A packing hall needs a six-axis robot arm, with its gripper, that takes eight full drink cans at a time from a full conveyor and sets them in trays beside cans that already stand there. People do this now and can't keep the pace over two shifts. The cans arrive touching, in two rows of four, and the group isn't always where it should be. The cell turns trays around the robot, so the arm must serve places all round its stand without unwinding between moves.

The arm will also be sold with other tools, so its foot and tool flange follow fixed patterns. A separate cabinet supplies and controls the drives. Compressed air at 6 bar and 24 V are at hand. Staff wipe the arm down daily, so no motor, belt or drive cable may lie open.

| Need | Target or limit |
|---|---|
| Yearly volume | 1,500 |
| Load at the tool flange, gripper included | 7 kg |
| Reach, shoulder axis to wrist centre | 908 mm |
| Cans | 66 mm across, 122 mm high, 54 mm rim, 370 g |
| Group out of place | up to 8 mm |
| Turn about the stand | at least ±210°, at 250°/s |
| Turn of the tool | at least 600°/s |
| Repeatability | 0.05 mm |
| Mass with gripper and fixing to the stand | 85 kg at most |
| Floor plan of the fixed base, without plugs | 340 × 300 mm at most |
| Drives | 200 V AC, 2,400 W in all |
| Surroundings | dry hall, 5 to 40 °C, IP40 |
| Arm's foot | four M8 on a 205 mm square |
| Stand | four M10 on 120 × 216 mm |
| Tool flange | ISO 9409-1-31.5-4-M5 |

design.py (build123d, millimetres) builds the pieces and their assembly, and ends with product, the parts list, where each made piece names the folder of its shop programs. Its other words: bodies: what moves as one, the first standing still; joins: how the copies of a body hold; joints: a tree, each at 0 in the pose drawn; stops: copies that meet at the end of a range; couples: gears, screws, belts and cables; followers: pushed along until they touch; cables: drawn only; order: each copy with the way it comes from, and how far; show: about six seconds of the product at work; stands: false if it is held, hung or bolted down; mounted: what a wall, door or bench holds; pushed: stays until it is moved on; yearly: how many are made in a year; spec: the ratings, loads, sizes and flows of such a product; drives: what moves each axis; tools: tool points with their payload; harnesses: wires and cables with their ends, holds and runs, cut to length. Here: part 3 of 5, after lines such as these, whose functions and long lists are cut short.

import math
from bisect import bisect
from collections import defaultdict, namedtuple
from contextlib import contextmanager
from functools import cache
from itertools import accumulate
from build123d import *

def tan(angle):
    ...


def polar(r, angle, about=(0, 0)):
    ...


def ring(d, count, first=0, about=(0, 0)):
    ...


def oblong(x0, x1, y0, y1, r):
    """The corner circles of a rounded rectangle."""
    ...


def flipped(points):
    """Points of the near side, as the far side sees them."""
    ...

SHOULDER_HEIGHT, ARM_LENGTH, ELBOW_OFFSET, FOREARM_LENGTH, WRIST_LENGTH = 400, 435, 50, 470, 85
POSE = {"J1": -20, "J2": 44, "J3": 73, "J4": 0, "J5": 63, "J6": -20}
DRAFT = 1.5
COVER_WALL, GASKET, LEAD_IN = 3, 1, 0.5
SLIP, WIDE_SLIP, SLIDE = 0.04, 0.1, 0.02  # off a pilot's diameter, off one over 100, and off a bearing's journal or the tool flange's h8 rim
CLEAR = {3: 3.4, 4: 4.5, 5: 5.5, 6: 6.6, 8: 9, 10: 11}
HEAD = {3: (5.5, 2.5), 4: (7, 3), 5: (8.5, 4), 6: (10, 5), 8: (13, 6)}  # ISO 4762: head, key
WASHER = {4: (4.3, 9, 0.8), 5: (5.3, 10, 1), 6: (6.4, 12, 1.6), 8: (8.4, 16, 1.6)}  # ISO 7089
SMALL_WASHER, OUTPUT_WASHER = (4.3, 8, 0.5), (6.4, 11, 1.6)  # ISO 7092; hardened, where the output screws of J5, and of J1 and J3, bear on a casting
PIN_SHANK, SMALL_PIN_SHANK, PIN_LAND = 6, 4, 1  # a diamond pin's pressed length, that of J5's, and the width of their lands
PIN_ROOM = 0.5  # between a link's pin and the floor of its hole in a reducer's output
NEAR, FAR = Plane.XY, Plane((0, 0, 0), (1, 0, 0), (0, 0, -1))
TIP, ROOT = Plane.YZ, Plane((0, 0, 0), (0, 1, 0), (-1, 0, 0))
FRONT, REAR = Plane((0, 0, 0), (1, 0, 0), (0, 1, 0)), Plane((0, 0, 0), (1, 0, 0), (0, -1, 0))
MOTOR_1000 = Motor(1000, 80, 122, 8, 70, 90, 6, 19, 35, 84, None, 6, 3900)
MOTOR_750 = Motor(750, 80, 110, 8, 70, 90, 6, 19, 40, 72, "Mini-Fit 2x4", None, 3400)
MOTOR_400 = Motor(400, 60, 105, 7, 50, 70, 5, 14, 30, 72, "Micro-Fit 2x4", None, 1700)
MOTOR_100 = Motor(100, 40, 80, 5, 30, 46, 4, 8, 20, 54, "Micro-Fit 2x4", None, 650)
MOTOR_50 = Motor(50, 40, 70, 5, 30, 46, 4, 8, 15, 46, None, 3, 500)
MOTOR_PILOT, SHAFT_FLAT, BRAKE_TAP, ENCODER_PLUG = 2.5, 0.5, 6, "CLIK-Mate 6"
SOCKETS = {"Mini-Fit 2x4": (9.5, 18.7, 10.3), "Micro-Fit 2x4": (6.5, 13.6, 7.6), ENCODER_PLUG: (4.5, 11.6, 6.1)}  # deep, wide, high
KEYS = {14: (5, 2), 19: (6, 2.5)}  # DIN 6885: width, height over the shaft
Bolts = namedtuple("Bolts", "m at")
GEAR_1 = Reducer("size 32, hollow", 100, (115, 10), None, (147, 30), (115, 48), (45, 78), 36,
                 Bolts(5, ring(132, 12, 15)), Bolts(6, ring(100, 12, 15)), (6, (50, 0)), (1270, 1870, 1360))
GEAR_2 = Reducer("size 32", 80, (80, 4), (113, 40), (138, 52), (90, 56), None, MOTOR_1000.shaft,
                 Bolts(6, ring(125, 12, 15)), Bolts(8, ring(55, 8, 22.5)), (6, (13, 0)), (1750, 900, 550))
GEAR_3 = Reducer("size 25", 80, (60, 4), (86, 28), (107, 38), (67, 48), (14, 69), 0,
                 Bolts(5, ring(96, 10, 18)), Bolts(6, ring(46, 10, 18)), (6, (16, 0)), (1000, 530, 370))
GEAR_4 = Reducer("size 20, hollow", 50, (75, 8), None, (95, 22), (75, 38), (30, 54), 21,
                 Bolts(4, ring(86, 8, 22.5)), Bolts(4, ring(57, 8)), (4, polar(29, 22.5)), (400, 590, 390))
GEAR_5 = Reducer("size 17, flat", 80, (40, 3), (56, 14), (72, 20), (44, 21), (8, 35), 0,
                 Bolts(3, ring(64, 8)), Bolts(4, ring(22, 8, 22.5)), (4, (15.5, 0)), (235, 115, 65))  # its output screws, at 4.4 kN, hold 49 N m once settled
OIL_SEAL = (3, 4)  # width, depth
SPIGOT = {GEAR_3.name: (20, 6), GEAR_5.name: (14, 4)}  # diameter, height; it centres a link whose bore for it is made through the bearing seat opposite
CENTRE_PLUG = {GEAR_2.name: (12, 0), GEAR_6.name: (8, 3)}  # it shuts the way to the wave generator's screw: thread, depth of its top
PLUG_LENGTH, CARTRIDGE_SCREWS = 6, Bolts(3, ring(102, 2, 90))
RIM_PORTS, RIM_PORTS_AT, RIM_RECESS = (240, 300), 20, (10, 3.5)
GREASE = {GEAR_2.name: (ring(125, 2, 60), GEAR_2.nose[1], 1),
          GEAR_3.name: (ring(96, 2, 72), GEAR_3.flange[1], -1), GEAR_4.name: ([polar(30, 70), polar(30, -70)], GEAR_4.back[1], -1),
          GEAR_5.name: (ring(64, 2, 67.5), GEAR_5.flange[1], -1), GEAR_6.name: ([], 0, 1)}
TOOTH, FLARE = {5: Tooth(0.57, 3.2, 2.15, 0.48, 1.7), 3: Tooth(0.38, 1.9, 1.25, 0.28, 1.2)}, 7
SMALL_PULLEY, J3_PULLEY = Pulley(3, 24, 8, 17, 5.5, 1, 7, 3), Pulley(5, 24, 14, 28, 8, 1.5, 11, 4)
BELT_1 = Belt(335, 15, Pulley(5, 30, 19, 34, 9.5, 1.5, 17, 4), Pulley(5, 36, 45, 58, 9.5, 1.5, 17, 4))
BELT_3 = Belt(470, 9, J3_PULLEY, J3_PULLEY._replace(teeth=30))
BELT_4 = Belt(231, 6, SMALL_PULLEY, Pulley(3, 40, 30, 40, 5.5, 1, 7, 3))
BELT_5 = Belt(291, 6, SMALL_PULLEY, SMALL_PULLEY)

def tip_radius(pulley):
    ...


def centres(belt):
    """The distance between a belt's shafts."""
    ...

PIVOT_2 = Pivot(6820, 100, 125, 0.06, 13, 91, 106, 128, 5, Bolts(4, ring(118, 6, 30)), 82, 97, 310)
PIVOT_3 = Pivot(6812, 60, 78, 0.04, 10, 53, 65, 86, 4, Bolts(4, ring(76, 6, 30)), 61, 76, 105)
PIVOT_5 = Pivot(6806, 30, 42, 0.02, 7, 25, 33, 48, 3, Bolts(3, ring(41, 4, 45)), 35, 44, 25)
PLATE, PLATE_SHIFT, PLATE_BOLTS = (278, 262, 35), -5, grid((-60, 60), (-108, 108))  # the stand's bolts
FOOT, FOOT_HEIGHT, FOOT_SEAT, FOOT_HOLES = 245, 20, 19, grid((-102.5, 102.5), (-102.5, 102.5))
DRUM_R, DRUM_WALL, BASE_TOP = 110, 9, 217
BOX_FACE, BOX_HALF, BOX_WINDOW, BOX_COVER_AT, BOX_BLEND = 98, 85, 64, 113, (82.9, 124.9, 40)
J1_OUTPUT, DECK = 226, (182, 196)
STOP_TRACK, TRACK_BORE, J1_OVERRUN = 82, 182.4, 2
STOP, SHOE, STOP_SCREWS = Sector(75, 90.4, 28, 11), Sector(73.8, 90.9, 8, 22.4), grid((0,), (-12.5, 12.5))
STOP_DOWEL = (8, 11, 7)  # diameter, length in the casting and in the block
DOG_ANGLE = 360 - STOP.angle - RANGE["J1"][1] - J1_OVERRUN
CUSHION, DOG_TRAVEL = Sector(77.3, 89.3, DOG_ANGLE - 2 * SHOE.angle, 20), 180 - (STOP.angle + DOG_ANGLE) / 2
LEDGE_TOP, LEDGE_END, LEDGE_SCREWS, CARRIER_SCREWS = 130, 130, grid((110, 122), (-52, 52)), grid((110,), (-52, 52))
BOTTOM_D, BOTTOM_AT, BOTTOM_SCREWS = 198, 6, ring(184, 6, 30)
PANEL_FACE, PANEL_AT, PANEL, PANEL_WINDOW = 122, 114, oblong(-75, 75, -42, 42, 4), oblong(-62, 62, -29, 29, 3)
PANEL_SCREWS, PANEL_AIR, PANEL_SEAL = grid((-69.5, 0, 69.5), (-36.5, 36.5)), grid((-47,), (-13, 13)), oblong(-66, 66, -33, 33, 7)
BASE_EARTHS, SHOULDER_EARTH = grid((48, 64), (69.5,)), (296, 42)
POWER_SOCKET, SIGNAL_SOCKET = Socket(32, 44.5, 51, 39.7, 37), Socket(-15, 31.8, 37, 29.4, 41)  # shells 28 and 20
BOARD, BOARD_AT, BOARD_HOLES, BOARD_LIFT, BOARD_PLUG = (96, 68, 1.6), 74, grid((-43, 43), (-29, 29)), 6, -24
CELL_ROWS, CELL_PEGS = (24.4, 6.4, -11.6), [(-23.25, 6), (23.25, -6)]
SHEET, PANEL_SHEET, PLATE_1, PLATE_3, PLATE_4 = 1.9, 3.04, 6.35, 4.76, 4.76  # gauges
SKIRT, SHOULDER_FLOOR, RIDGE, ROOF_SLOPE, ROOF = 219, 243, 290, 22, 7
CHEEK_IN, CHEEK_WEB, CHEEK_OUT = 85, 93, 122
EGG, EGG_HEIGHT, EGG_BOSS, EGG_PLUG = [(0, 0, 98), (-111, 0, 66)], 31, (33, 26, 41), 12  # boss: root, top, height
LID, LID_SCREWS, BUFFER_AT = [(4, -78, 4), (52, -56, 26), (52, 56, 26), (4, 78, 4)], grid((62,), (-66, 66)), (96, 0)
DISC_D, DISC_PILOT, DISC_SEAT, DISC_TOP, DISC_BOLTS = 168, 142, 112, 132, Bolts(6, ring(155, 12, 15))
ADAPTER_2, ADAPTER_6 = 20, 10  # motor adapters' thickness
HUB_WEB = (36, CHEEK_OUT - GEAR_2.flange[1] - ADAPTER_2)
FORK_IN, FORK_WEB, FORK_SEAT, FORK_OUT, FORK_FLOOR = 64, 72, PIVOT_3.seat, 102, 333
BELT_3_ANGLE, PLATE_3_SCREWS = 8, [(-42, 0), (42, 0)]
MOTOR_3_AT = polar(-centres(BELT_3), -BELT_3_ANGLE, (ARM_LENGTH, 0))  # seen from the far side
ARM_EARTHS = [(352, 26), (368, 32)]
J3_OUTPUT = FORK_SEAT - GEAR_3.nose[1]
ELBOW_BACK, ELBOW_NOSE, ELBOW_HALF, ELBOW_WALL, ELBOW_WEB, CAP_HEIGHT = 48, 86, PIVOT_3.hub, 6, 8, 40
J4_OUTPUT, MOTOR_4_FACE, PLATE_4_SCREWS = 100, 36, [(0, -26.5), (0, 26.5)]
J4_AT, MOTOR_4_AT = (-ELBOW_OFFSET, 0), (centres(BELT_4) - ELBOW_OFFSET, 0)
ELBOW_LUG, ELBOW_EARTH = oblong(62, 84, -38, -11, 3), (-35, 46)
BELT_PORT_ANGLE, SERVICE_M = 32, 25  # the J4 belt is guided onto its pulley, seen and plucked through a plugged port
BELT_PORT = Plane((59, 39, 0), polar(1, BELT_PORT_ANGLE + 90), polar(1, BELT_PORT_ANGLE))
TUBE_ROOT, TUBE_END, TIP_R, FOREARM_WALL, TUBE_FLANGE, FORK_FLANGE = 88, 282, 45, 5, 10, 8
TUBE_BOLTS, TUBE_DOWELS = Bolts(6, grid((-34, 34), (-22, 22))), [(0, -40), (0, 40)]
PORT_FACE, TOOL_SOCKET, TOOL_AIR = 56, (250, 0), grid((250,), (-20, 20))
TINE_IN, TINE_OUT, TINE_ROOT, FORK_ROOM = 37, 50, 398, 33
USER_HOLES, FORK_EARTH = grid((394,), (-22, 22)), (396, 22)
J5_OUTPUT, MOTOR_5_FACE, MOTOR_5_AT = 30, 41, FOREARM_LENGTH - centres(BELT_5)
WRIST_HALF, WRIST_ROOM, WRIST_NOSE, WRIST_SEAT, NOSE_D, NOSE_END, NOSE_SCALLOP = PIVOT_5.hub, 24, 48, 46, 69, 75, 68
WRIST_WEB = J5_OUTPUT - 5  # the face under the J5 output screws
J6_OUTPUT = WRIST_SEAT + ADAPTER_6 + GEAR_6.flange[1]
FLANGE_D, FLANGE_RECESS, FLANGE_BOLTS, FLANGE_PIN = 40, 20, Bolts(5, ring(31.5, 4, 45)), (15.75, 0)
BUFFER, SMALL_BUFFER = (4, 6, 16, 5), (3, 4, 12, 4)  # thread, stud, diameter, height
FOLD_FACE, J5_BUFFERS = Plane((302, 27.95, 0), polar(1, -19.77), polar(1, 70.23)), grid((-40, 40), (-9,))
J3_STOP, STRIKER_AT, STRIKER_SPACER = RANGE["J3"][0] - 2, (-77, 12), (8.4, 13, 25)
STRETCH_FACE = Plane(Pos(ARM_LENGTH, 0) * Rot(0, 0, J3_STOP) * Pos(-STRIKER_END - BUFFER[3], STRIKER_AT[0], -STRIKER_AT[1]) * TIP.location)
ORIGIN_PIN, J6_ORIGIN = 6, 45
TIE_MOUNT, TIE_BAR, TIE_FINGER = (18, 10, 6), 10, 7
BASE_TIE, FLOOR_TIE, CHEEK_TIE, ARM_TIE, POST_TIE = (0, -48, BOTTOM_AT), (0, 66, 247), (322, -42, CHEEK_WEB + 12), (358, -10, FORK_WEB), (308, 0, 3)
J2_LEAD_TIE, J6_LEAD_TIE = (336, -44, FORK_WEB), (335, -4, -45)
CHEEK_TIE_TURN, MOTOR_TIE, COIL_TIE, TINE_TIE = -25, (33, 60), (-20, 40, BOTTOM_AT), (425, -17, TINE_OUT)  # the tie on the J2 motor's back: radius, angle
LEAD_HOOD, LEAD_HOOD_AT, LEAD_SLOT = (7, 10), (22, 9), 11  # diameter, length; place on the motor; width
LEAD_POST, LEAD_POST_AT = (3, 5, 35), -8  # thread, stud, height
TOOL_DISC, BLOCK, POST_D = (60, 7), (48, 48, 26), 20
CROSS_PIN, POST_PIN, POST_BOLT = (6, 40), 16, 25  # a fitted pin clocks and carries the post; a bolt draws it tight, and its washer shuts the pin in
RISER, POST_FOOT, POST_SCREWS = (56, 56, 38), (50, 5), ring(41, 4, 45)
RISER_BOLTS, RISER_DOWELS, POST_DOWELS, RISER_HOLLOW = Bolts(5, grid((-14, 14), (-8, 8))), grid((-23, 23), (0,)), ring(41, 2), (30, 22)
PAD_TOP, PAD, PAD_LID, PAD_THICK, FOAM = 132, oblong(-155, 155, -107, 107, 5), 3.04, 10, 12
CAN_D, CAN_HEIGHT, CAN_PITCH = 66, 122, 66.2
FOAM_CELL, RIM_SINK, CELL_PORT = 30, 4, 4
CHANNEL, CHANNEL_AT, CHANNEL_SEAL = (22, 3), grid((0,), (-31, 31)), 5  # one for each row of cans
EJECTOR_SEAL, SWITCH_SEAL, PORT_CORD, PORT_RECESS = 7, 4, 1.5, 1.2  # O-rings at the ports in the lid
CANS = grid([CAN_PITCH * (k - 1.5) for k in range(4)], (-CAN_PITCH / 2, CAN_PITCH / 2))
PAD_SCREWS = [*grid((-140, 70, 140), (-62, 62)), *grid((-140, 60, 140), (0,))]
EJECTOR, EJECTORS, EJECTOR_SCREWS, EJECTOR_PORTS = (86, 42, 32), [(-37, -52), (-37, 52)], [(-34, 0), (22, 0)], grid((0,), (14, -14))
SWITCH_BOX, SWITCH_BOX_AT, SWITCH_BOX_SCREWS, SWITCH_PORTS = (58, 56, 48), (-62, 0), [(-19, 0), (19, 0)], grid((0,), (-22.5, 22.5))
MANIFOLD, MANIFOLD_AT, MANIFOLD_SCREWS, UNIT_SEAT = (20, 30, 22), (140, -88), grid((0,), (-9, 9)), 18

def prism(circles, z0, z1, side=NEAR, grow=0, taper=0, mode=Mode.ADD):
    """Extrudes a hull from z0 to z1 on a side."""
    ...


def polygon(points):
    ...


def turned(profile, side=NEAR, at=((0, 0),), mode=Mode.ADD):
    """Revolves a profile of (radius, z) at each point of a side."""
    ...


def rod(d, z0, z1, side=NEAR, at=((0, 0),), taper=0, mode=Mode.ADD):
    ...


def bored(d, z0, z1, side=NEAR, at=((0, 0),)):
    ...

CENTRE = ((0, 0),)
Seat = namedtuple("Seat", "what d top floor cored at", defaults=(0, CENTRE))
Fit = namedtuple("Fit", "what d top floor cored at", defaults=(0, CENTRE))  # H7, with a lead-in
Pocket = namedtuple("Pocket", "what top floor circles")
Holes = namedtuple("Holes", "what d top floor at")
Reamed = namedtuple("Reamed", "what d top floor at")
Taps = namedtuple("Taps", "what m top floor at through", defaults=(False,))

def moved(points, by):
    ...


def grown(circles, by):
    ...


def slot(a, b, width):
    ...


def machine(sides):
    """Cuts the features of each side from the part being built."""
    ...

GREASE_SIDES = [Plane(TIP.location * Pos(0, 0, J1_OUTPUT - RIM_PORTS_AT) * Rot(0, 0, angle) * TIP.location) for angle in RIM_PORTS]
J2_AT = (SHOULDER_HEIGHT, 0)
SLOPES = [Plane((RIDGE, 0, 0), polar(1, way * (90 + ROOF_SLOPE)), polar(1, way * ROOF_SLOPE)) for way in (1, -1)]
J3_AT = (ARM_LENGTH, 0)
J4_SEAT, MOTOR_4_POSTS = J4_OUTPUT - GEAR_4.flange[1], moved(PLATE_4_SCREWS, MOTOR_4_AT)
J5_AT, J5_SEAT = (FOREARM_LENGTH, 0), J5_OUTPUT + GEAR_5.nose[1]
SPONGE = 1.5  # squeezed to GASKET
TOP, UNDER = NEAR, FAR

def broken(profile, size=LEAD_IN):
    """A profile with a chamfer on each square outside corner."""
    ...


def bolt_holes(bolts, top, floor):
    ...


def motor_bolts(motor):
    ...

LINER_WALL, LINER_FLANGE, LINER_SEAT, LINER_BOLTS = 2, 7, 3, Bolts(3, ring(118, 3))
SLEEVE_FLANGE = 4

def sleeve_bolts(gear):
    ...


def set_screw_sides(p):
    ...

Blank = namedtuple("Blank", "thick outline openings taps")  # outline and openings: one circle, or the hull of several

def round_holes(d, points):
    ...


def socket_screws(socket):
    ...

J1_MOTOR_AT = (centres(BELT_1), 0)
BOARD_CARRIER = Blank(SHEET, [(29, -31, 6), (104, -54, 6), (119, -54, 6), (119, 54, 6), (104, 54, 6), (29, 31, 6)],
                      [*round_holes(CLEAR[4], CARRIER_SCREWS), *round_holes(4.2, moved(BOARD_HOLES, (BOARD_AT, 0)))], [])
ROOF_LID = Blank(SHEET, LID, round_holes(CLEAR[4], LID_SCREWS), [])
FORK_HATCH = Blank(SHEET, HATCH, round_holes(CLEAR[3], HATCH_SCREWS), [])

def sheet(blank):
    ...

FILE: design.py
def make_board_carrier():
    return sheet(BOARD_CARRIER)


def make_roof_lid():
    return sheet(ROOF_LID)


def make_fork_hatch():
    return sheet(FORK_HATCH)


def make_battery_board():
    length, width, thick = BOARD
    with BuildPart() as piece:
        with BuildSketch():
            Rectangle(length, width)
            with Locations(BOARD_HOLES):
                Circle(1.6, mode=Mode.SUBTRACT)
            with Locations([(0, y) for y in CELL_ROWS]), Locations(CELL_PEGS):
                Circle(1.32, mode=Mode.SUBTRACT)
        extrude(amount=thick)
    return piece.part


# ================================================================ milled pieces; z = 0 is the top face
Milling = namedtuple("Milling", "outline thick cuts")


def centred(size, r):
    return oblong(-size[0] / 2, size[0] / 2, -size[1] / 2, size[1] / 2, r)


def segment(sector, r=2):
    """The corner circles of a block with radial ends, about its place on the J1 stop's track."""
    half, x = sector.angle / 2, sector.inner + r
    side = [polar(sector.outer - r, half - math.degrees(math.asin(r / (sector.outer - r)))), (x, x * tan(half) - r / polar(1, half)[0])]
    return [(x - STOP_TRACK, y, r) for x, y in (*flipped(side[::-1]), (sector.outer - r, 0), *side)]


def milling(plan):
    with BuildPart() as piece:
        prism(plan.outline, -plan.thick, 0)
        machine(plan.cuts)
    return piece.part


MOUNTING_PLATE = Milling(moved(centred(PLATE, 2), (PLATE_SHIFT, 0)), PLATE[2],
                         [(TOP, [Seat("counterbores", 18, 0, -12, 0, PLATE_BOLTS), bolt_holes(Bolts(10, PLATE_BOLTS), -12, -PLATE[2]), Taps("foot bolts", 8, 0, -22, FOOT_HOLES)])])
STOP_DOG = Milling(segment(SHOE), SHOE.height, [])
STOP_BLOCK = Milling(segment(STOP), STOP.height, [(TOP, [Seat("counterbores", 10.5, 0, -6.5, 0, STOP_SCREWS), bolt_holes(Bolts(6, STOP_SCREWS), -6.5, -STOP.height)]),
                                                  (UNDER, [Reamed("dowel", STOP_DOWEL[0], STOP.height, STOP.height - STOP_DOWEL[2] - 0.1, CENTRE)])])
TOOL_BLOCK = Milling(centred(BLOCK, 1), BLOCK[2],
                     [(TOP, [Fit("post bore", POST_D, 0, -BLOCK[2] - 1), bolt_holes(FLANGE_BOLTS, 0, -BLOCK[2]), Reamed("tool pin", 5, 0, -6, [FLANGE_PIN])]),
                      (FRONT, [Holes("cross bolt", CLEAR[6], BLOCK[1] / 2, 7, [(0, POST_BOLT - TOOL_DISC[1])]),
                               Reamed("cross pin", CROSS_PIN[0], BLOCK[1] / 2, BLOCK[1] / 2 - CROSS_PIN[1] - 0.3, [(0, POST_PIN - TOOL_DISC[1])])])])
RISER_BLOCK = Milling(centred(RISER, 2), RISER[2], [
    (TOP, [Seat("hollow", RISER_HOLLOW[0], 0, -RISER_HOLLOW[1]), Taps("post", 4, 0, -9, POST_SCREWS), Reamed("post dowels", 4, 0, -4.5, POST_DOWELS)]),
    (UNDER, [Taps("vacuum lid", RISER_BOLTS.m, RISER[2], RISER[2] - 10.5, RISER_BOLTS.at), Reamed("plate dowels", 5, RISER[2], RISER[2] - 9.5, RISER_DOWELS)])])
CHANNEL_SLOT = slot((CANS[0][0], 0), (CANS[-1][0], 0), CHANNEL[0])

PAD_TAPS = [*PAD_SCREWS, *(p for e in EJECTORS for p in moved(EJECTOR_SCREWS, e)), *moved(SWITCH_BOX_SCREWS, SWITCH_BOX_AT), *moved(MANIFOLD_SCREWS, MANIFOLD_AT)]
PAD_PORTS = [moved([port], e)[0] for port, e in zip(EJECTOR_PORTS, EJECTORS)]  # the lid blanks each ejector's outer port
VACUUM_PLATE = Milling(PAD, PAD_THICK, [
    (TOP, [*(Pocket("gasket recess", 0, -GASKET, moved(grown(CHANNEL_SLOT, CHANNEL_SEAL), p)) for p in CHANNEL_AT),
           *(Pocket("vacuum channel", 0, -CHANNEL[1], moved(CHANNEL_SLOT, p)) for p in CHANNEL_AT),
           Seat("room for the riser's screws", 10, 0, -5.5, 0, RISER_BOLTS.at), Reamed("dowels", 5, 0, -4.5, RISER_DOWELS),
           Holes("suction ports", CELL_PORT, -CHANNEL[1], -PAD_THICK - 0.5, CANS), Taps("lid", 4, 0, -PAD_THICK - 0.1, PAD_TAPS)])])
VACUUM_LID = Blank(PAD_LID, PAD, [*round_holes(CLEAR[4], PAD_TAPS), *round_holes(CLEAR[RISER_BOLTS.m], RISER_BOLTS.at + RISER_DOWELS),
                                  *round_holes(6, PAD_PORTS), *round_holes(3.4, moved(SWITCH_PORTS, SWITCH_BOX_AT))], [])


def make_mounting_plate():
    return milling(MOUNTING_PLATE)


def make_stop_dog():
    """A shoe at each end of the dog"""
    return milling(STOP_DOG)


def make_stop_block():
    return milling(STOP_BLOCK)


def make_stop_cushion():
    """Urethane of 60 Shore D; it fills three fifths of the track, which leaves it room to bulge"""
    with BuildPart() as piece:
        with BuildSketch(Plane.XZ.rotated((0, 0, 90 - CUSHION.angle / 2))), Locations((CUSHION.inner, 0)):
            Rectangle(CUSHION.outer - CUSHION.inner, CUSHION.height, align=(Align.MIN, Align.MAX))
        revolve(axis=Axis.Z, revolution_arc=CUSHION.angle)
    return piece.part


def make_tool_block():
    return milling(TOOL_BLOCK)


def make_riser():
    return milling(RISER_BLOCK)


def make_vacuum_plate():
    return milling(VACUUM_PLATE)


def make_foam_pad():
    """Closed-cell EPDM sponge with an adhesive back; a wearing part."""
    return sheet(Blank(FOAM, PAD, round_holes(FOAM_CELL, CANS), []))


def make_vacuum_lid():
    return sheet(VACUUM_LID)


def make_vacuum_gasket():
    return sheet(Blank(SPONGE, grown(CHANNEL_SLOT, CHANNEL_SEAL - 0.2), [grown(CHANNEL_SLOT, 0.2)], []))


# ================================================================ bought units
def drive_faces(d, z0, z1, keyed_on=0):
    """Gives a shaft its key and flat, or two flats."""
    for angle in (0, 90):
        with Locations(Rot(0, 0, angle) * Pos(d / 2, 0, (z0 + z1) / 2)):
            if d in KEYS and angle == keyed_on:
                Box(2 * KEYS[d][1], KEYS[d][0] - 0.02, abs(z1 - z0) - 2)
            else:
                Box(2 * SHAFT_FLAT, d, abs(z1 - z0), mode=Mode.SUBTRACT)


def brake_span(motor):
    half = 12 if motor.frame > 40 else 10
    return -motor.socket - half, -motor.socket + half


def brake_tap(motor):
    """A motor with flying leads has an M3 hole for the harness, in the back of its brake or, if small, in its side."""
    if motor is MOTOR_50:
        return TIP.location * Pos(LEAD_POST_AT, -motor.socket, motor.frame / 2)
    return Rot(0, 0, MOTOR_TIE[1]) * Pos(MOTOR_TIE[0], 0, brake_span(motor)[0]) * Rot(180, 0, 90)


def lead_outlet(motor):
    """Where its leads come out, along Z."""
    if motor is MOTOR_50:
        return Pos(*LEAD_HOOD_AT, brake_span(motor)[1]) * UNDER.location
    return TIP.location * Pos(0, -motor.socket, motor.frame / 2)


def motor_barrel(motor, z0, z1):
    """A length of the square frame, with its corners relieved for the screws."""
    prism(centred((motor.frame, motor.frame), motor.frame / 8), z0, z1)
    for x, y in motor_bolts(motor).at:
        prism(slot((x, y), (2 * x, 2 * y), HEAD[motor.m][0] + 1.5), z0, min(z1, -motor.flange), mode=Mode.SUBTRACT)


def motor_stator(motor):
    with BuildPart() as piece:
        motor_barrel(motor, brake_span(motor)[1], 0)
        rod(motor.pilot - SLIP, 0, MOTOR_PILOT)
        if motor is MOTOR_50:
            rod(LEAD_HOOD[0], brake_span(motor)[1], brake_span(motor)[1] + LEAD_HOOD[1], at=[LEAD_HOOD_AT])
        bored(CLEAR[motor.m], -motor.flange, 1, at=motor_bolts(motor).at)
        bored(motor.shaft + 0.06, -motor.length, 5)
        bored(motor.frame / 2 + 1, brake_span(motor)[1] + 4, -motor.flange - 2)
    return piece.part


def motor_rotor(motor):
    with BuildPart() as piece:
        turned(broken([(0, 1 + brake_span(motor)[0]), (motor.shaft / 2 - 0.005, 1 + brake_span(motor)[0]), (motor.shaft / 2 - 0.005, motor.reach), (0, motor.reach)]))
        rod(motor.frame / 2, brake_span(motor)[1] + 4.1, -motor.flange - 2.1)
        drive_faces(motor.shaft, 4, motor.reach)
        if motor.end_tap:
            bored(motor.end_tap, motor.reach - 2.5 * motor.end_tap, motor.reach)
    return piece.part


def motor_brake(motor):
    with BuildPart() as piece:
        motor_barrel(motor, *brake_span(motor))
        bored(motor.shaft + 0.06, -motor.length, 0)
        if motor.plug:
            with Locations((motor.frame / 2, 0, -motor.socket)):
                Box(*SOCKETS[motor.plug], align=(Align.MAX, Align.CENTER, Align.CENTER), mode=Mode.SUBTRACT)
        else:
            bored(3, 0, -BRAKE_TAP, Plane(brake_tap(motor)))
    return piece.part


def encoder_socket(motor):
    return min(48, motor.frame - 4) / 2, 0, (brake_span(motor)[0] - motor.length) / 2 + 2


def motor_encoder(motor):
    with BuildPart() as piece:
        rod(2 * encoder_socket(motor)[0], brake_span(motor)[0], -motor.length, taper=2)
        fillet(piece.edges().sort_by(Axis.Z)[0], 4)
        if motor.plug:
            with Locations(encoder_socket(motor)):
                Box(*SOCKETS[ENCODER_PLUG], align=(Align.MAX, Align.CENTER, Align.CENTER), mode=Mode.SUBTRACT)
    return piece.part


def cup_of(gear):
    """The radius of the flexspline, and the depths between which the wave generator runs."""
    return min(gear.output[0] - SLIP, gear.back[0] - 4) / 2, 0.55 * gear.back[1], gear.back[1] - (5.1 if gear is GEAR_4 else 2.1)


def shaft_of(gear):
    return gear.shaft or (gear.bore + 10, gear.back[1])


def output_taps(gear):
    rings = [gear.output_bolts] + ([sleeve_bolts(gear)] if gear.shaft and gear.bore else [])
    return [(b.m, x, y, 2 * b.m + 2) for b in rings for x, y in b.at]


def grease_ports(gear):
    """The mouths of inlet and drain, each with its Z out of the case."""
    if gear is GEAR_1:
        return [Rot(0, 0, angle) * Pos(gear.flange[0] / 2 - RIM_RECESS[1], 0, -RIM_PORTS_AT) * TIP.location for angle in RIM_PORTS]
    spots, deep, looks = GREASE[gear.name]
    return [Pos(*p, -deep) * Rot(180 * (looks < 0), 0, 0) for p in spots]


def case_taps(gear):
    """The M3 holes of a case: mouth, depth."""
    return [(mouth, 5) for mouth in grease_ports(gear)] + [(Pos(*p, -gear.flange[1]) * UNDER.location, 7) for p in CARTRIDGE_SCREWS.at if gear is GEAR_2]


def reducer_case(gear):
    cup, _, end = cup_of(gear)
    profile, z = [(cup + 0.04, -gear.output[1])], gear.output[1]
    for d, deep in filter(None, (gear.nose, gear.flange, gear.back)):
        profile, z = profile + [((d - SLIP) / 2, -z), ((d - SLIP) / 2, -deep)], deep
    hole = shaft_of(gear)[0] / 2 + 0.04
    with BuildPart() as piece:
        turned(broken((profile + [(hole, -z), (hole, -end - 0.1), (cup + 0.04, -end - 0.1)])[::-1], 0.45))
        bored(CLEAR[gear.case_bolts.m], -z, 0, at=gear.case_bolts.at)
        bored(2 * (cup + OIL_SEAL[0]), -gear.output[1] - OIL_SEAL[1], 0)
        for mouth, deep in case_taps(gear):
            bored(3, 0, -deep, Plane(mouth))
            if gear is GEAR_1:
                bored(RIM_RECESS[0], 0, RIM_RECESS[1] + 1, Plane(mouth))
    return piece.part


def oil_seal(gear):
    r, (wide, deep), top = cup_of(gear)[0], OIL_SEAL, -gear.output[1]
    with BuildPart() as piece:
        turned([(r + wide, top), (r + 0.6, top), (r, top - deep + 1), (r + 1.2, top - deep + 0.6), (r + 1.4, top - 1), (r + wide - 1, top - 1),
                (r + wide - 1, top - deep), (r + wide, top - deep)])
    return piece.part


def reducer_output(gear):
    cup, start, end = cup_of(gear)
    r = (gear.output[0] - SLIP) / 2
    with BuildPart() as piece:
        turned([(0, 0.1 - gear.output[1]), (r, 0.1 - gear.output[1]), (r, -LEAD_IN), (r - LEAD_IN, 0), (0, 0)])
        rod(2 * cup, -end, -1)
        bored(2 * cup - 3, -end, -start)
        if gear.name in SPIGOT:
            d, high = SPIGOT[gear.name]
            turned(broken([(0, -1), ((d - SLIDE) / 2, -1), ((d - SLIDE) / 2, high), (0, high)]))
        for m in {t[0] for t in output_taps(gear)}:
            bored(m, -2 * m - 2, 0, at=[t[1:3] for t in output_taps(gear) if t[0] == m])
        if gear.shaft and gear.bore:
            bored(gear.bore - 0.9, -end, 0)
        if gear.dowel:
            bored(gear.dowel[0], -gear.dowel[0], 0, at=[gear.dowel[1]])
        else:
            bored(FLANGE_RECESS, -3, 0)
        if gear.name in CENTRE_PLUG:
            bored(CENTRE_PLUG[gear.name][0], -end, 0)
    return piece.part


def wave_generator(gear, motor=None, adapter=0):
    """On a motor's shaft it has a blind bore, whose floor a screw draws onto the shaft's end."""
    (cup, start, end), (d, reach) = cup_of(gear), shaft_of(gear)
    tip = motor.reach - adapter - gear.flange[1] if motor else -start - 0.1
    with BuildPart() as shaft:
        rod(gear.bore if motor else d - 0.01, -reach, tip)
        drive_faces(*((gear.bore, -reach - 2, tip + 1) if motor else (d, -reach, -gear.back[1] - 0.2)))
    with BuildPart() as piece:
        rod(2 * cup - 3.1, -end, -start - 0.1)
        if motor:
            rod(d, -reach, -end)
            bored(CLEAR[motor.end_tap], -reach, 0)
        add(shaft.part, mode=Mode.SUBTRACT if motor else Mode.ADD)
        if gear.shaft and gear.bore:
            bored(gear.bore, -reach, 0)
    return piece.part


def toothed_belt(belt):
    """From the motor's axis toward +X; the teeth in the pulleys' grooves are left out"""
    wheels = [(0, 0, tip_radius(belt.driver)), (centres(belt), 0, tip_radius(belt.driven))]
    with BuildPart() as piece:
        prism(wheels, 0, belt.width, grow=TOOTH[belt.driver.pitch].back)
        prism(wheels, 0, belt.width, grow=0.02, mode=Mode.SUBTRACT)
    return piece.part


def bearing_ring(pivot, outer):
    split = (pivot.journal + 0.35 * (pivot.outside - pivot.journal)) / 2 + (0.03 if outer else 0)
    r, w, play = (pivot.outside if outer else pivot.journal) / 2, pivot.width, 0.03 if outer else 0
    race = [(split, 0), (split, w / 3 - play), (split + 1.5, w / 3 - play), (split + 1.5, 2 * w / 3 + play), (split, 2 * w / 3 + play), (split, w)]
    edge = -LEAD_IN if outer else LEAD_IN
    with BuildPart() as piece:
        turned([*race, (r + edge, w), (r, w - LEAD_IN), (r, LEAD_IN), (r + edge, 0)])
    return piece.part


def hexagon(flats, z0, z1, mode=Mode.ADD):
    add(Solid.extrude(polygon([(*p, z0) for p in ring(flats / polar(1, 30)[0], 6)]), (0, 0, z1 - z0)), mode=mode)


def shank(m, length):
    return [(0, -length), (0.39 * m, -length), (m / 2, 0.12 * m - length), (m / 2, 0)]


def cap_screw(m, length):
    (d, key), edge = HEAD[m], 0.1 * m
    with BuildPart() as piece:
        turned([*shank(m, length), (d / 2, 0), (d / 2, m - edge), (d / 2 - edge, m), (0, m)])
        hexagon(key, 0.45 * m, m, Mode.SUBTRACT)
    return piece.part


def button_screw(m, length):
    with BuildPart() as piece:
        turned([*shank(m, length), (0.95 * m, 0), (0.95 * m, 0.08 * m), (0.8 * m, 0.3 * m), (0.42 * m, 0.55 * m), (0, 0.55 * m)])
        hexagon(HEAD[m][1] - 0.5, 0.15 * m, m, Mode.SUBTRACT)
    return piece.part


def set_screw(m, length):
    with BuildPart() as piece:
        turned([*shank(m, length), (0, 0)])
        hexagon(m / 2, -2, 0, Mode.SUBTRACT)
    return piece.part


def dowel_pin(d, length):
    with BuildPart() as piece:
        turned(broken([(0, 0), (d / 2, 0), (d / 2, length), (0, length)], 0.1 * d))
    return piece.part


def diamond_pin(d, length, shank=PIN_SHANK):
    """Above its pressed shank it bears only along Y, so it clocks a piece that a pilot or a round dowel on its X axis centres"""
    half, land = d / 2, PIN_LAND / 2
    with BuildPart() as piece:
        add(dowel_pin(d, length))
        with BuildSketch(Plane.XY.offset(shank)):
            Circle(d)
            Circle((d - SLIDE) / 2, mode=Mode.SUBTRACT)
            Polygon((land, half), (half - land, 0), (land, -half), (d, -half), (d, half), align=None)
            mirror(about=Plane.YZ)
        extrude(amount=length - shank, mode=Mode.SUBTRACT)
    return piece.part


def pull_dowel():
    d, length = CROSS_PIN
    with BuildPart() as piece:
        add(dowel_pin(d, length))
        bored(4, length - 8, length)
    return piece.part


def plain_ring(bore, d, height):
    with BuildPart() as piece:
        turned([(bore / 2, 0), (d / 2, 0), (d / 2, height), (bore / 2, height)])
    return piece.part


def o_ring(bore, cord):
    with BuildPart() as piece:
        Torus((bore + cord) / 2, cord / 2)
    return piece.part


def tie_mount():
    with BuildPart() as piece:
        prism(centred(TIE_MOUNT, 2), 0, TIE_MOUNT[2])
        bored(6.2, 2, 6)
        bored(CLEAR[3], 0, 2)
        with Locations((-6, 0, 2.5), (6, 0, 2.5)):
            Box(3.6, 12, 1.6, mode=Mode.SUBTRACT)
    return piece.part


def receptacle(socket):
    with BuildPart() as piece:
        prism(centred((socket.flange, socket.flange), 4), 0, 3)
        rod(socket.shell, -14, 17)
        bored(socket.shell - 4, 6, 17)
        bored(CLEAR[3], 0, 3, at=socket_screws(socket))
    return piece.part


def union(thread, d, length, bore):
    """A push-in air union or a sensor socket: a hexagon and a barrel on a fine thread."""
    with BuildPart() as piece:
        rod(thread, -8, 0)
        hexagon(d + 1, 0, 4)
        rod(d, 4, length)
        bored(bore, -8, length)
    return piece.part


def buffer(m, stud, d, high):
    with BuildPart() as piece:
        turned([*shank(m, stud), (d / 2, 0), (d / 2 - high / 5, high), (0, high)])
    return piece.part


def thin_nut():
    with BuildPart() as piece:
        hexagon(16, 0, 5)
        bored(10, 0, 5)
    return piece.part


def service_plug():
    with BuildPart() as piece:
        turned(broken([(0, -6), (SERVICE_M / 2, -6), (SERVICE_M / 2, 0), (14, 0), (14, 3), (0, 3)]))
        hexagon(8, -2, 3, Mode.SUBTRACT)
    return piece.part


def grease_nipple():
    with BuildPart() as piece:
        turned([*shank(3, 4), (0, 0)])
        hexagon(5, 0, 3)
        turned([(0, -4), (0.6, -4), (0.6, 1.8), (2, 3), (0, 3)], mode=Mode.SUBTRACT)
    return piece.part


def setting_plug():
    """It shuts a hole for an origin pin, and is pulled out by its head."""
    r = ORIGIN_PIN / 2
    with BuildPart() as piece:
        turned([(0, -6), (r - 0.6, -6), (r, -5), (r, 0), (r + 1, 0), (r + 1, 1.5), (0, 1.5)])
    return piece.part


def blanking_plug():
    r = EGG_PLUG / 2 - 0.1
    with BuildPart() as piece:
        turned([(0, -5), (r - 0.6, -5), (r + 0.45, -COVER_WALL - 0.1), (r, -COVER_WALL - 0.1), (r, 0), (8.5, 0), (8, 1.2), (0, 1.6)])
    return piece.part


def hex_post(m, stud, height):
    with BuildPart() as piece:
        turned([*shank(m, stud), (0, 0)])
        hexagon({3: 5, 4: 7, 5: 8}[m], 0, height)
        bored(m, max(height - 9, 3), height)
    return piece.part


CLIP_BORE, CLIP_REACH = 16, 21


def hose_clip():
    """A P-clip, drawn shut; the lines run along its X."""
    with BuildPart() as piece:
        prism(oblong(-6, 6, -6, CLIP_REACH + 1, 2), 0, 2)
        rod(CLIP_BORE + 3, -6, 6, TIP, [(CLIP_REACH, CLIP_BORE / 2 + 1.7)])
        bored(CLIP_BORE, -6, 6, TIP, [(CLIP_REACH, CLIP_BORE / 2 + 1.7)])
        bored(5.3, 0, 2)
    return piece.part


def cable_tie():
    """Drawn shut round the outer lines, which run along its Z."""
    r = CLIP_BORE / 2
    with BuildPart() as piece:
        turned([(r, -2), (r + 1.2, -2), (r + 1.2, 2), (r, 2)])
        prism(oblong(r + 0.5, r + 5.5, -3, 3, 0.8), -3, 3)
    return piece.part


def pneumatic_box(size, screws, ports=(), seal=0, inlet=False):
    with BuildPart() as piece:
        prism(centred(size, 3), 0, size[2])
        chamfer(piece.edges().group_by(Axis.Z)[-1], 1.5)
        bored(CLEAR[4], 0, size[2], at=screws)
        bored(8, UNIT_SEAT, size[2], at=screws)
        if ports:
            bored(seal - 1, 0, 10, at=ports)
            bored(seal + 2 * PORT_CORD + 0.2, 0, PORT_RECESS, at=ports)
        if inlet:
            bored(10, size[0] / 2 - 10, size[0] / 2, TIP, [(0, 20)])
            bored(12, size[0] / 2 - 3, size[0] / 2, ROOT, [(0, 12)])  # silenced exhaust
    return piece.part


def drink_can():
    r = CAN_D / 2
    with BuildPart() as piece:
        turned([(0, 9 - CAN_HEIGHT), (20, 4 - CAN_HEIGHT), (23, -CAN_HEIGHT), (26, -CAN_HEIGHT), (r, 8 - CAN_HEIGHT), (r, -17), (26.5, -5), (27, 0), (25.5, 0), (24.5, -4), (0, -4)])
    return piece.part


# ================================================================ where everything stands, in the order of assembly
# Screws in metal go in with medium thread locker, but those of covers and earths dry; unions go in with thread sealant, dowels with retaining compound.
FRAME = {"base": Plane((0, 0, PLATE[2]), (0, 0, 1), (0, -1, 0)).location}
FRAME["shoulder"] = FRAME["base"] * Rot(POSE["J1"], 0, 0)
FRAME["upper arm"] = FRAME["shoulder"] * Pos(SHOULDER_HEIGHT, 0) * Rot(0, 0, POSE["J2"])
FRAME["elbow"] = FRAME["upper arm"] * Pos(ARM_LENGTH, 0) * Rot(0, 0, POSE["J3"])
FRAME["forearm"] = FRAME["elbow"] * Pos(0, -ELBOW_OFFSET) * Rot(POSE["J4"], 0, 0)
FRAME["wrist"] = FRAME["forearm"] * Pos(FOREARM_LENGTH, 0) * Rot(0, 0, POSE["J5"])
FRAME["hand"] = FRAME["wrist"] * Rot(POSE["J6"], 0, 0)
OVER = Rot(180, 0, 0) * Rot(0, 0, -90)  # turns a piece over; its X and Y change places
places, bodies, joins, order = defaultdict(list), defaultdict(list), [], [[]]


def at(body, side=NEAR, x=0, y=0, z=0):
    return FRAME[body] * side.location * Pos(x, y, z)


def point(frame, *p):
    return [round(v, 3) for v in (frame * Pos(*(p or (0, 0, 0)))).position]


def way(frame, *v):
    return [round(c, 6) for c in ((frame * Pos(*(v or (0, 0, 1)))).position - frame.position).normalized()]


def copy(piece, body, place):
    places[piece].append(place)
    bodies[body].append(f"{piece}-{len(places[piece])}")
    return bodies[body][-1]


def step(copies, source, travel=260):
    order[-1].append({"put": copies, "from": source, "travel": travel})
    return copies


def put(piece, body, *where, source=None):
    """One step of the order: the copies come in along their own Z, or from source."""
    return step([copy(piece, body, p) for p in where], source or way(where[0]))


@contextmanager
def group(name, source, travel=400):
    order.append([])
    yield
    steps = order.pop()
    order[-1].append({"group": name, "steps": steps})
    step(["@" + name], source, travel)


def screws(m, length, body, frame, points, kind="Screw"):
    return put(f"{kind} M{m}x{length}", body, *(frame * Pos(*p) for p in points))


def washered(m, length, body, frame, points):
    put(f"Washer M{m}", body, *(frame * Pos(*p) for p in points))
    screws(m, length, body, frame * Pos(0, 0, WASHER[m][2]), points)


def pressed(copies, host):
    joins.extend([c, host, "press"] for c in copies)


def fit_earth(body, place):
    put("Earth lock washer", body, place)
    return screws(4, 8, body, place * Pos(0, 0, 1), CENTRE, "Earth screw")[0], place


def fit_tie(body, place, length=6):
    name, = put("Tie mount", body, place)
    screws(3, length, body, place * Pos(0, 0, 2), CENTRE)
    return name


def fit_pulley(name, p, body, place, source):
    wheel, = put(name, body, place, source=source)
    for side in set_screw_sides(p):
        screws(p.m, p.m + 2, body, place * side.location * Pos(0, 0, p.bore / 2 - SHAFT_FLAT + p.m + 2), CENTRE, "Set screw")
    return wheel


Axle = namedtuple("Axle", "unit body frame copies")
motors, reducers, belts, ties, clips = {}, {}, defaultdict(dict), {}, {}


def fit_motor(axis, motor, body, frame):
    name = f"{motor.watts} W"
    parts = [copy(f"Stator {name}", body, frame), copy(f"Rotor {name}", f"{axis} rotor", frame), copy(f"Brake {name}", body, frame), copy(f"Encoder {name}", body, frame)]
    motors[axis] = Axle(motor, body, frame, step(parts, way(frame, 0, 0, -1)))


def bolt_motor(axis, length):
    motor, body, frame, _ = motors[axis]
    screws(motor.m, length, body, frame * Pos(0, 0, -motor.flange) * OVER, motor_bolts(motor).at)


def fit_reducer(axis, gear, body, frame, driven, output):
    parts = [copy(f"{axis} circular spline", body, frame), copy(f"{axis} flexspline", driven, output),
             copy(f"{axis} wave generator", f"{axis} input" if gear.shaft else f"{axis} rotor", frame), copy(f"{axis} oil seal", body, frame)]
    reducers[axis] = Axle(gear, body, frame, step(parts, way(frame)))
    for name, mouth in zip(("Grease nipple", "Screw M3x4"), grease_ports(gear)):
        put(name, body, frame * mouth)


def fit_output_pin(gear, body, host, output, pin="Dowel"):
    """The pin that clocks a reducer's output is pressed into its bare mate on the bench, and only slips into the output."""
    d, spot = gear.dowel
    place = output * Pos(*spot, d + PIN_ROOM) * UNDER.location
    pressed(put(f"{pin} {d}x{2 * d}", body, place), host)  # dowels are m6 in H7, and in an output's E7; drawn size on size


def lock_generator(axis, length, plug, body, output):
    """A screw through the output's middle draws the wave generator onto the motor's shaft."""
    motor, gear = motors[axis].unit, reducers[axis]
    screws(motor.end_tap, length, f"{axis} rotor", gear.frame * Pos(0, 0, -cup_of(gear.unit)[1] - 0.1), CENTRE)
    put(plug, body, output * Pos(0, 0, -CENTRE_PLUG[gear.unit.name][1]))


def fit_stop(body, host, face):
    place = face * Pos(STOP_TRACK, 0, STOP.height)
    pressed(put(f"Dowel {STOP_DOWEL[0]}x{sum(STOP_DOWEL[1:])}", body, face * Pos(STOP_TRACK, 0, -STOP_DOWEL[1])), host)
    block, = put("Stop block", body, place)
    screws(6, 16, body, place * Pos(0, 0, -6.5), STOP_SCREWS)
    return block


def fit_belt_motor(axis, motor, body, frame, plate, plate_place, length, wheel, belt, lift):
    fit_motor(axis, motor, body, frame)
    put(plate, body, plate_place)
    bolt_motor(axis, length)
    belts[axis].update(belt=belt, lift=lift, driver=fit_pulley(wheel, belt.driver, f"{axis} rotor", frame * Pos(0, 0, lift), way(frame)))


def fit_belt(axis, turn):
    belt, (_, body, frame, _) = belts[axis]["belt"], motors[axis]
    z = belts[axis]["lift"] + belt.driver.hub_length + belt.driver.flange + (belt.driver.width - belt.width) / 2
    belts[axis]["copy"] = copy(f"{axis} belt", body, frame * Pos(0, 0, z) * Rot(0, 0, turn))
    order[-1].append({"put": [belts[axis]["copy"]], "in_place": "threaded"})  # an endless belt, slipped over its pulleys with the motor slid in


def fit_bearing(pivot, hub, host, cheek):
    place = at(hub, z=pivot.hub - pivot.width)
    outer, _ = step([copy(f"Bearing {pivot.bearing} outer", hub, place), copy(f"Bearing {pivot.bearing} inner", cheek, place)], way(place))
    pressed([outer], host)


def fit_pivot(axis, pivot, body, centre, length):
    place = at(body, NEAR, *centre, pivot.seat)
    put(f"{axis} pivot", body, place)
    screws(pivot.bolts.m, length, body, place * Pos(0, 0, pivot.thick), pivot.bolts.at)


def fit_cover(name, seal, body, face, m, length, points, seal_place=None):
    put(seal, body, (seal_place or face) * Pos(0, 0, (GASKET - SPONGE) / 2), source=way(face))
    put(name, body, face * Pos(0, 0, GASKET))
    screws(m, length, body, face * Pos(0, 0, GASKET + COVER_WALL), points)


def fit_sleeved(body, face, bolts, length, clip=None):
    """Cover screws on steel sleeves. With clip, a post's height and the clip's turn, the first carries the outer lines."""
    m, seat = bolts.m, face * Pos(0, 0, GASKET + COVER_WALL)
    put(f"Limiter M{m}", body, *(face * Pos(*p) for p in bolts.at))
    if plain := bolts.at[bool(clip):]:
        washered(m, length, body, seat, plain)
    if clip:
        (high, turn), foot = clip, seat * Pos(*bolts.at[0], WASHER[m][2])
        put(f"Washer M{m}", body, seat * Pos(*bolts.at[0]))
        put(f"Clip post M{m}", body, foot)
        put("Hose clip", body, foot * Pos(0, 0, high) * Rot(0, 0, turn))
        screws(m, 10, body, foot * Pos(0, 0, high + 2), CENTRE)
        clips[body] = places["Hose clip"][-1] * Pos(0, CLIP_REACH, CLIP_BORE / 2 + 1.7)


# ---- base and J1
UP = [0, 0, 1]
put("Mounting plate", "base", Pos(0, 0, PLATE[2]))
with group("base", UP):
    stop = fit_stop("base", *put("Base", "base", at("base")), at("base", TIP, z=DECK[1]))  # an anvil backs the deck through the empty motor box
    put("Bottom plate", "base", at("base", TIP, z=BOTTOM_AT - PANEL_SHEET), source=[0, 0, -1])
    screws(4, 10, "base", at("base", ROOT, z=PANEL_SHEET - BOTTOM_AT), BOTTOM_SCREWS, "Button screw")
    ties["base"] = fit_tie("base", at("base", TIP, *BASE_TIE) * Rot(0, 0, 90), 5)
    ties["coil"] = fit_tie("base", at("base", TIP, *COIL_TIE), 5)
    base_earths = [fit_earth("base", at("base", FRONT, *p, BOX_FACE)) for p in BASE_EARTHS]
washered(8, 40, "base", at("base", TIP, z=FOOT_SEAT), FOOT_HOLES)
gear, output = at("base", TIP, z=J1_OUTPUT), at("shoulder", TIP, z=J1_OUTPUT)
with group("J1 reducer", UP):
    fit_reducer("J1", GEAR_1, "base", gear, "shoulder", output)
    belts["J1"]["driven"] = fit_pulley("J1 hollow pulley", BELT_1.driven, "J1 input", gear * Pos(0, 0, -GEAR_1.back[1] - 2) * OVER, [0, 0, -1])
    put("J1 sleeve", "shoulder", output)
    screws(3, 10, "shoulder", output * Pos(0, 0, SLEEVE_FLANGE), sleeve_bolts(GEAR_1).at)
screws(5, 30, "base", gear * Pos(0, 0, -GEAR_1.output[1]), GEAR_1.case_bolts.at)
for side in GREASE_SIDES:
    put("Access plug", "base", at("base", side, z=DRUM_R - 0.5))
seat = at("base", TIP, *J1_MOTOR_AT, LEDGE_TOP)
with group("J1 motor", way(at("base", FRONT))):
    fit_belt_motor("J1", MOTOR_750, "base", seat * Rot(0, 0, 180), "J1 motor plate", seat, 14, "J1 motor pulley", BELT_1, 7)
washered(5, 16, "base", at("base", TIP, z=LEDGE_TOP + PLATE_1), LEDGE_SCREWS)
fit_belt("J1", 0)

# ---- shoulder
with group("stop dog", UP):
    cushion, = put("Stop cushion", "stop dog", at("base", TIP, z=DECK[1] + (SHOE.height + CUSHION.height) / 2) * Rot(0, 0, 90))
    shoes = []
    for end in (-1, 1):
        place = at("base", TIP, z=DECK[1] + SHOE.height) * Rot(0, 0, 180 + end * (DOG_ANGLE - SHOE.angle) / 2) * Pos(STOP_TRACK, 0)
        shoes += put("Stop dog", "stop dog", place, source=way(place, 0, end, 0))
        joins.append([shoes[-1], cushion, "glue"])
with group("shoulder", UP):
    striker = fit_stop("shoulder", *put("Shoulder", "shoulder", at("shoulder")), at("shoulder", ROOT, z=-SKIRT))
    fit_output_pin(GEAR_1, "shoulder", "Shoulder-1", output, "Diamond pin")
put("Output washer", "shoulder", *(at("shoulder", TIP, *p, SHOULDER_FLOOR) for p in GEAR_1.output_bolts.at))
screws(6, 30, "shoulder", at("shoulder", TIP, z=SHOULDER_FLOOR + OUTPUT_WASHER[2]), GEAR_1.output_bolts.at)
ties["floor"] = fit_tie("shoulder", at("shoulder", TIP, *FLOOR_TIE) * Rot(0, 0, 90))
ties["cheek"] = fit_tie("shoulder", at("shoulder", NEAR, *CHEEK_TIE) * Rot(0, 0, CHEEK_TIE_TURN))
shoulder_earth = fit_earth("shoulder", at("shoulder", NEAR, *SHOULDER_EARTH, CHEEK_WEB))

# ---- the connector plate comes with the lower set on its sockets; the shoulder's lids go on once that is tied
panel = at("base", REAR, PANEL_AT, 0, PANEL_FACE + PANEL_SHEET)
put("Panel gasket", "base", at("base", REAR, PANEL_AT, 0, PANEL_FACE - (GASKET + SPONGE) / 2))
with group("connector plate", way(panel)):
    put("Connector plate", "base", panel * Pos(0, 0, -PANEL_SHEET))
    for name, socket in (("Power socket", POWER_SOCKET), ("Signal socket", SIGNAL_SOCKET)):
        put(name, "base", panel * Pos(socket.at, 0))
        screws(3, 6, "base", panel * Pos(socket.at, 0, 3), socket_screws(socket))
    base_air = put("Air union", "base", *(panel * Pos(*p) for p in PANEL_AIR))
    put("Union nut", "base", *(panel * Pos(*p, -PANEL_SHEET) * OVER for p in PANEL_AIR))
screws(4, 10, "base", panel, PANEL_SCREWS)

for slope in SLOPES:
    put("Roof lid", "shoulder", at("shoulder", slope))
    screws(4, 8, "shoulder", at("shoulder", slope, z=SHEET), LID_SCREWS, "Button screw")
    put("Buffer", "shoulder", at("shoulder", slope, *BUFFER_AT))

# ---- upper arm and J2
with group("upper arm", UP):
    fit_bearing(PIVOT_2, "upper arm", put("Upper arm", "upper arm", at("upper arm"))[0], "shoulder")
    ties["arm"] = fit_tie("upper arm", at("upper arm", NEAR, *ARM_TIE))
    ties["J2"] = fit_tie("upper arm", at("upper arm", NEAR, *J2_LEAD_TIE))
    put("Buffer", "upper arm", at("upper arm", FOLD_FACE, z=BUFFER[2] / 2 * tan(DRAFT)))
    put("Buffer", "upper arm", at("upper arm", STRETCH_FACE))
    arm_earths = [fit_earth("upper arm", at("upper arm", NEAR, *p, FORK_WEB)) for p in ARM_EARTHS]
gear, output, seat = at("upper arm", FAR, z=CHEEK_OUT), at("shoulder", FAR, *J2_AT, CHEEK_OUT), at("upper arm", FAR, z=HUB_WEB[1])
put("J2 pivot", "shoulder", at("shoulder", NEAR, *J2_AT, PIVOT_2.seat))
put("J2 liner", "shoulder", pivot_face := at("shoulder", NEAR, *J2_AT, PIVOT_2.seat + PIVOT_2.thick))
lined = screws(LINER_BOLTS.m, 6, "shoulder", pivot_face * Pos(0, 0, LINER_SEAT), LINER_BOLTS.at)[0]
with group("J2 cartridge", way(gear)):
    fit_reducer("J2", GEAR_2, "upper arm", gear, "shoulder", output)
    put("O-ring", "upper arm", seat * Pos(0, 0, ADAPTER_2 - 0.8), source=way(gear, 0, 0, -1))
    put("J2 adapter", "upper arm", seat, source=way(gear, 0, 0, -1))
    screws(CARTRIDGE_SCREWS.m, 25, "upper arm", seat * UNDER.location, CARTRIDGE_SCREWS.at)
    fit_motor("J2", MOTOR_1000, "upper arm", seat)
    bolt_motor("J2", 16)
    ties["motor"] = fit_tie("upper arm", seat * brake_tap(MOTOR_1000))
    lock_generator("J2", 16, "Access plug", "shoulder", output)
screws(6, 45, "upper arm", gear * Pos(0, 0, -GEAR_2.nose[1]), GEAR_2.case_bolts.at)
with group("output disc", way(output)):
    fit_output_pin(GEAR_2, "shoulder", *put("Output disc", "shoulder", at("shoulder", FAR, *J2_AT)), output, "Diamond pin")
screws(8, 25, "shoulder", at("shoulder", FAR, *J2_AT, DISC_TOP), GEAR_2.output_bolts.at)
screws(6, 20, "shoulder", output, DISC_BOLTS.at)
# The pivot is screwed down last, where its bearing has brought it onto the reducer's axis.
screws(PIVOT_2.bolts.m, 16, "shoulder", pivot_face, PIVOT_2.bolts.at)

# ---- elbow, J3 and J4
output = at("elbow", z=-J3_OUTPUT)
with group("elbow", way(at("elbow", TIP))):
    fit_output_pin(GEAR_3, "elbow", *put("Elbow", "elbow", at("elbow")), output, "Diamond pin")
    fit_bearing(PIVOT_3, "elbow", "Elbow-1", "upper arm")
gear, seat = at("upper arm", NEAR, *J3_AT, -J3_OUTPUT), at("upper arm", FAR, *MOTOR_3_AT, FORK_SEAT) * Rot(0, 0, 180 - BELT_3_ANGLE)
with group("J3 reducer", way(seat)):
    fit_reducer("J3", GEAR_3, "upper arm", gear, "elbow", output)
    belts["J3"]["driven"] = fit_pulley("J3 input pulley", BELT_3.driven, "J3 input", gear * Pos(0, 0, -GEAR_3.shaft[1]), way(seat))
screws(5, 20, "upper arm", at("upper arm", FAR, *J3_AT, J3_OUTPUT + GEAR_3.flange[1]), GEAR_3.case_bolts.at)
put("Output washer", "elbow", *(at("elbow", NEAR, *p, ELBOW_WEB - J3_OUTPUT) for p in GEAR_3.output_bolts.at))
screws(6, 20, "elbow", at("elbow", z=ELBOW_WEB - J3_OUTPUT + OUTPUT_WASHER[2]), GEAR_3.output_bolts.at)
fit_pivot("J3", PIVOT_3, "upper arm", J3_AT, 12)
with group("J3 motor", way(seat)):
    fit_belt_motor("J3", MOTOR_400, "upper arm", seat, "J3 motor plate", seat, 12, "J3 pulley", BELT_3, 11)
washered(5, 16, "upper arm", seat * Pos(0, 0, PLATE_3), PLATE_3_SCREWS)
fit_belt("J3", 180)
gear, output, seat = at("elbow", TIP, *J4_AT, J4_OUTPUT), at("forearm", TIP, z=J4_OUTPUT), at("elbow", TIP, *MOTOR_4_AT, MOTOR_4_FACE) * Rot(0, 0, 180)
with group("J4 reducer", way(gear)):
    fit_reducer("J4", GEAR_4, "elbow", gear, "forearm", output)
    belts["J4"]["driven"] = fit_pulley("J4 hollow pulley", BELT_4.driven, "J4 input", gear * Pos(0, 0, -GEAR_4.back[1] - 1.5) * OVER, way(gear, 0, 0, -1))
    put("J4 sleeve", "forearm", output)
    screws(3, 10, "forearm", output * Pos(0, 0, SLEEVE_FLANGE), sleeve_bolts(GEAR_4).at)
screws(4, 22, "elbow", gear * Pos(0, 0, -GEAR_4.output[1]), GEAR_4.case_bolts.at)
with group("J4 motor", way(seat, 0, 0, -1)):
    fit_belt_motor("J4", MOTOR_100, "elbow", seat, "Small motor plate", seat, 10, "Small pulley", BELT_4, 4.5)
washered(4, 12, "elbow", at("elbow", ROOT, z=-MOTOR_4_FACE), MOTOR_4_POSTS)
fit_belt("J4", 0)
put("Service plug", "elbow", at("elbow", BELT_PORT))
put("Striker spacer", "elbow", at("elbow", ROOT, *STRIKER_AT, ELBOW_BACK))
screws(8, 40, "elbow", at("elbow", ROOT, z=ELBOW_BACK + STRIKER_SPACER[2]), [STRIKER_AT])
elbow_earth = fit_earth("elbow", at("elbow", ROOT, *ELBOW_EARTH, ELBOW_BACK))

# ---- forearm and J5
with group("forearm tube", way(output)):
    tube, = put("Forearm tube", "forearm", at("forearm"), source=way(output))
    fit_output_pin(GEAR_4, "forearm", tube, output)
    for pin, spot in zip(("Dowel 5x10", "Diamond pin 5x10"), TUBE_DOWELS):
        pressed(put(pin, "forearm", at("forearm", TIP, *spot, TUBE_END - PIN_SHANK) * Rot(0, 0, 90)), tube)
screws(4, 18, "forearm", output * Pos(0, 0, TUBE_FLANGE), GEAR_4.output_bolts.at)  # a key 200 long reaches them through the open end
ports = at("forearm", FAR, z=PORT_FACE)
put("Tool socket", "forearm", ports * Pos(*TOOL_SOCKET))
tool_air = put("Air union", "forearm", *(ports * Pos(*p) for p in TOOL_AIR))
put("Forearm fork", "forearm", at("forearm"), source=way(output))
screws(6, 20, "forearm", at("forearm", TIP, z=TUBE_END + FORK_FLANGE), TUBE_BOLTS.at)
put("Access plug", "forearm", *(at("forearm", TIP, *p, TINE_ROOT) for p in TUBE_BOLTS.at))
put("Small buffer", "forearm", *(at("forearm", TIP, *p, TINE_ROOT + 0.4) for p in J5_BUFFERS))
ties["post"] = fit_tie("forearm", at("forearm", NEAR, *POST_TIE))
ties["tine"] = fit_tie("forearm", at("forearm", NEAR, *TINE_TIE) * Rot(0, 0, -25))
ties["J6"] = fit_tie("forearm", at("forearm", FRONT, *J6_LEAD_TIE), 5)
fork_earth = fit_earth("forearm", at("forearm", NEAR, *FORK_EARTH, TINE_OUT))
output = at("wrist", z=-J5_OUTPUT)
with group("wrist", way(at("forearm", TIP))):
    fit_output_pin(GEAR_5, "wrist", *put("Wrist", "wrist", at("wrist")), output, "Diamond pin")
    fit_bearing(PIVOT_5, "wrist", "Wrist-1", "forearm")
gear, seat = at("forearm", NEAR, *J5_AT, -J5_OUTPUT), at("forearm", FAR, MOTOR_5_AT, 0, MOTOR_5_FACE) * Rot(0, 0, 180)
with group("J5 reducer", way(seat)):
    fit_reducer("J5", GEAR_5, "forearm", gear, "wrist", output)
    belts["J5"]["driven"] = fit_pulley("Small pulley", SMALL_PULLEY, "J5 input", gear * Pos(0, 0, -GEAR_5.shaft[1]), way(seat))
screws(3, 12, "forearm", at("forearm", FAR, *J5_AT, TINE_OUT), GEAR_5.case_bolts.at[1:])
put("Small washer", "wrist", *(at("wrist", NEAR, *p, -WRIST_WEB) for p in GEAR_5.output_bolts.at))
screws(GEAR_5.output_bolts.m, 12, "wrist", at("wrist", z=SMALL_WASHER[2] - WRIST_WEB), GEAR_5.output_bolts.at)
fit_pivot("J5", PIVOT_5, "forearm", J5_AT, 10)
with group("J5 motor", way(seat)):
    fit_belt_motor("J5", MOTOR_100, "forearm", seat, "Small motor plate", seat, 10, "Small pulley", BELT_5, 4)
washered(4, 12, "forearm", seat * Pos(0, 0, PLATE_4), PLATE_4_SCREWS)
fit_belt("J5", 180)

# ---- J6
gear, output, seat = at("wrist", TIP, z=J6_OUTPUT) * Rot(0, 0, 90), at("hand", TIP, z=J6_OUTPUT), at("wrist", TIP, z=WRIST_SEAT) * Rot(0, 0, 90)
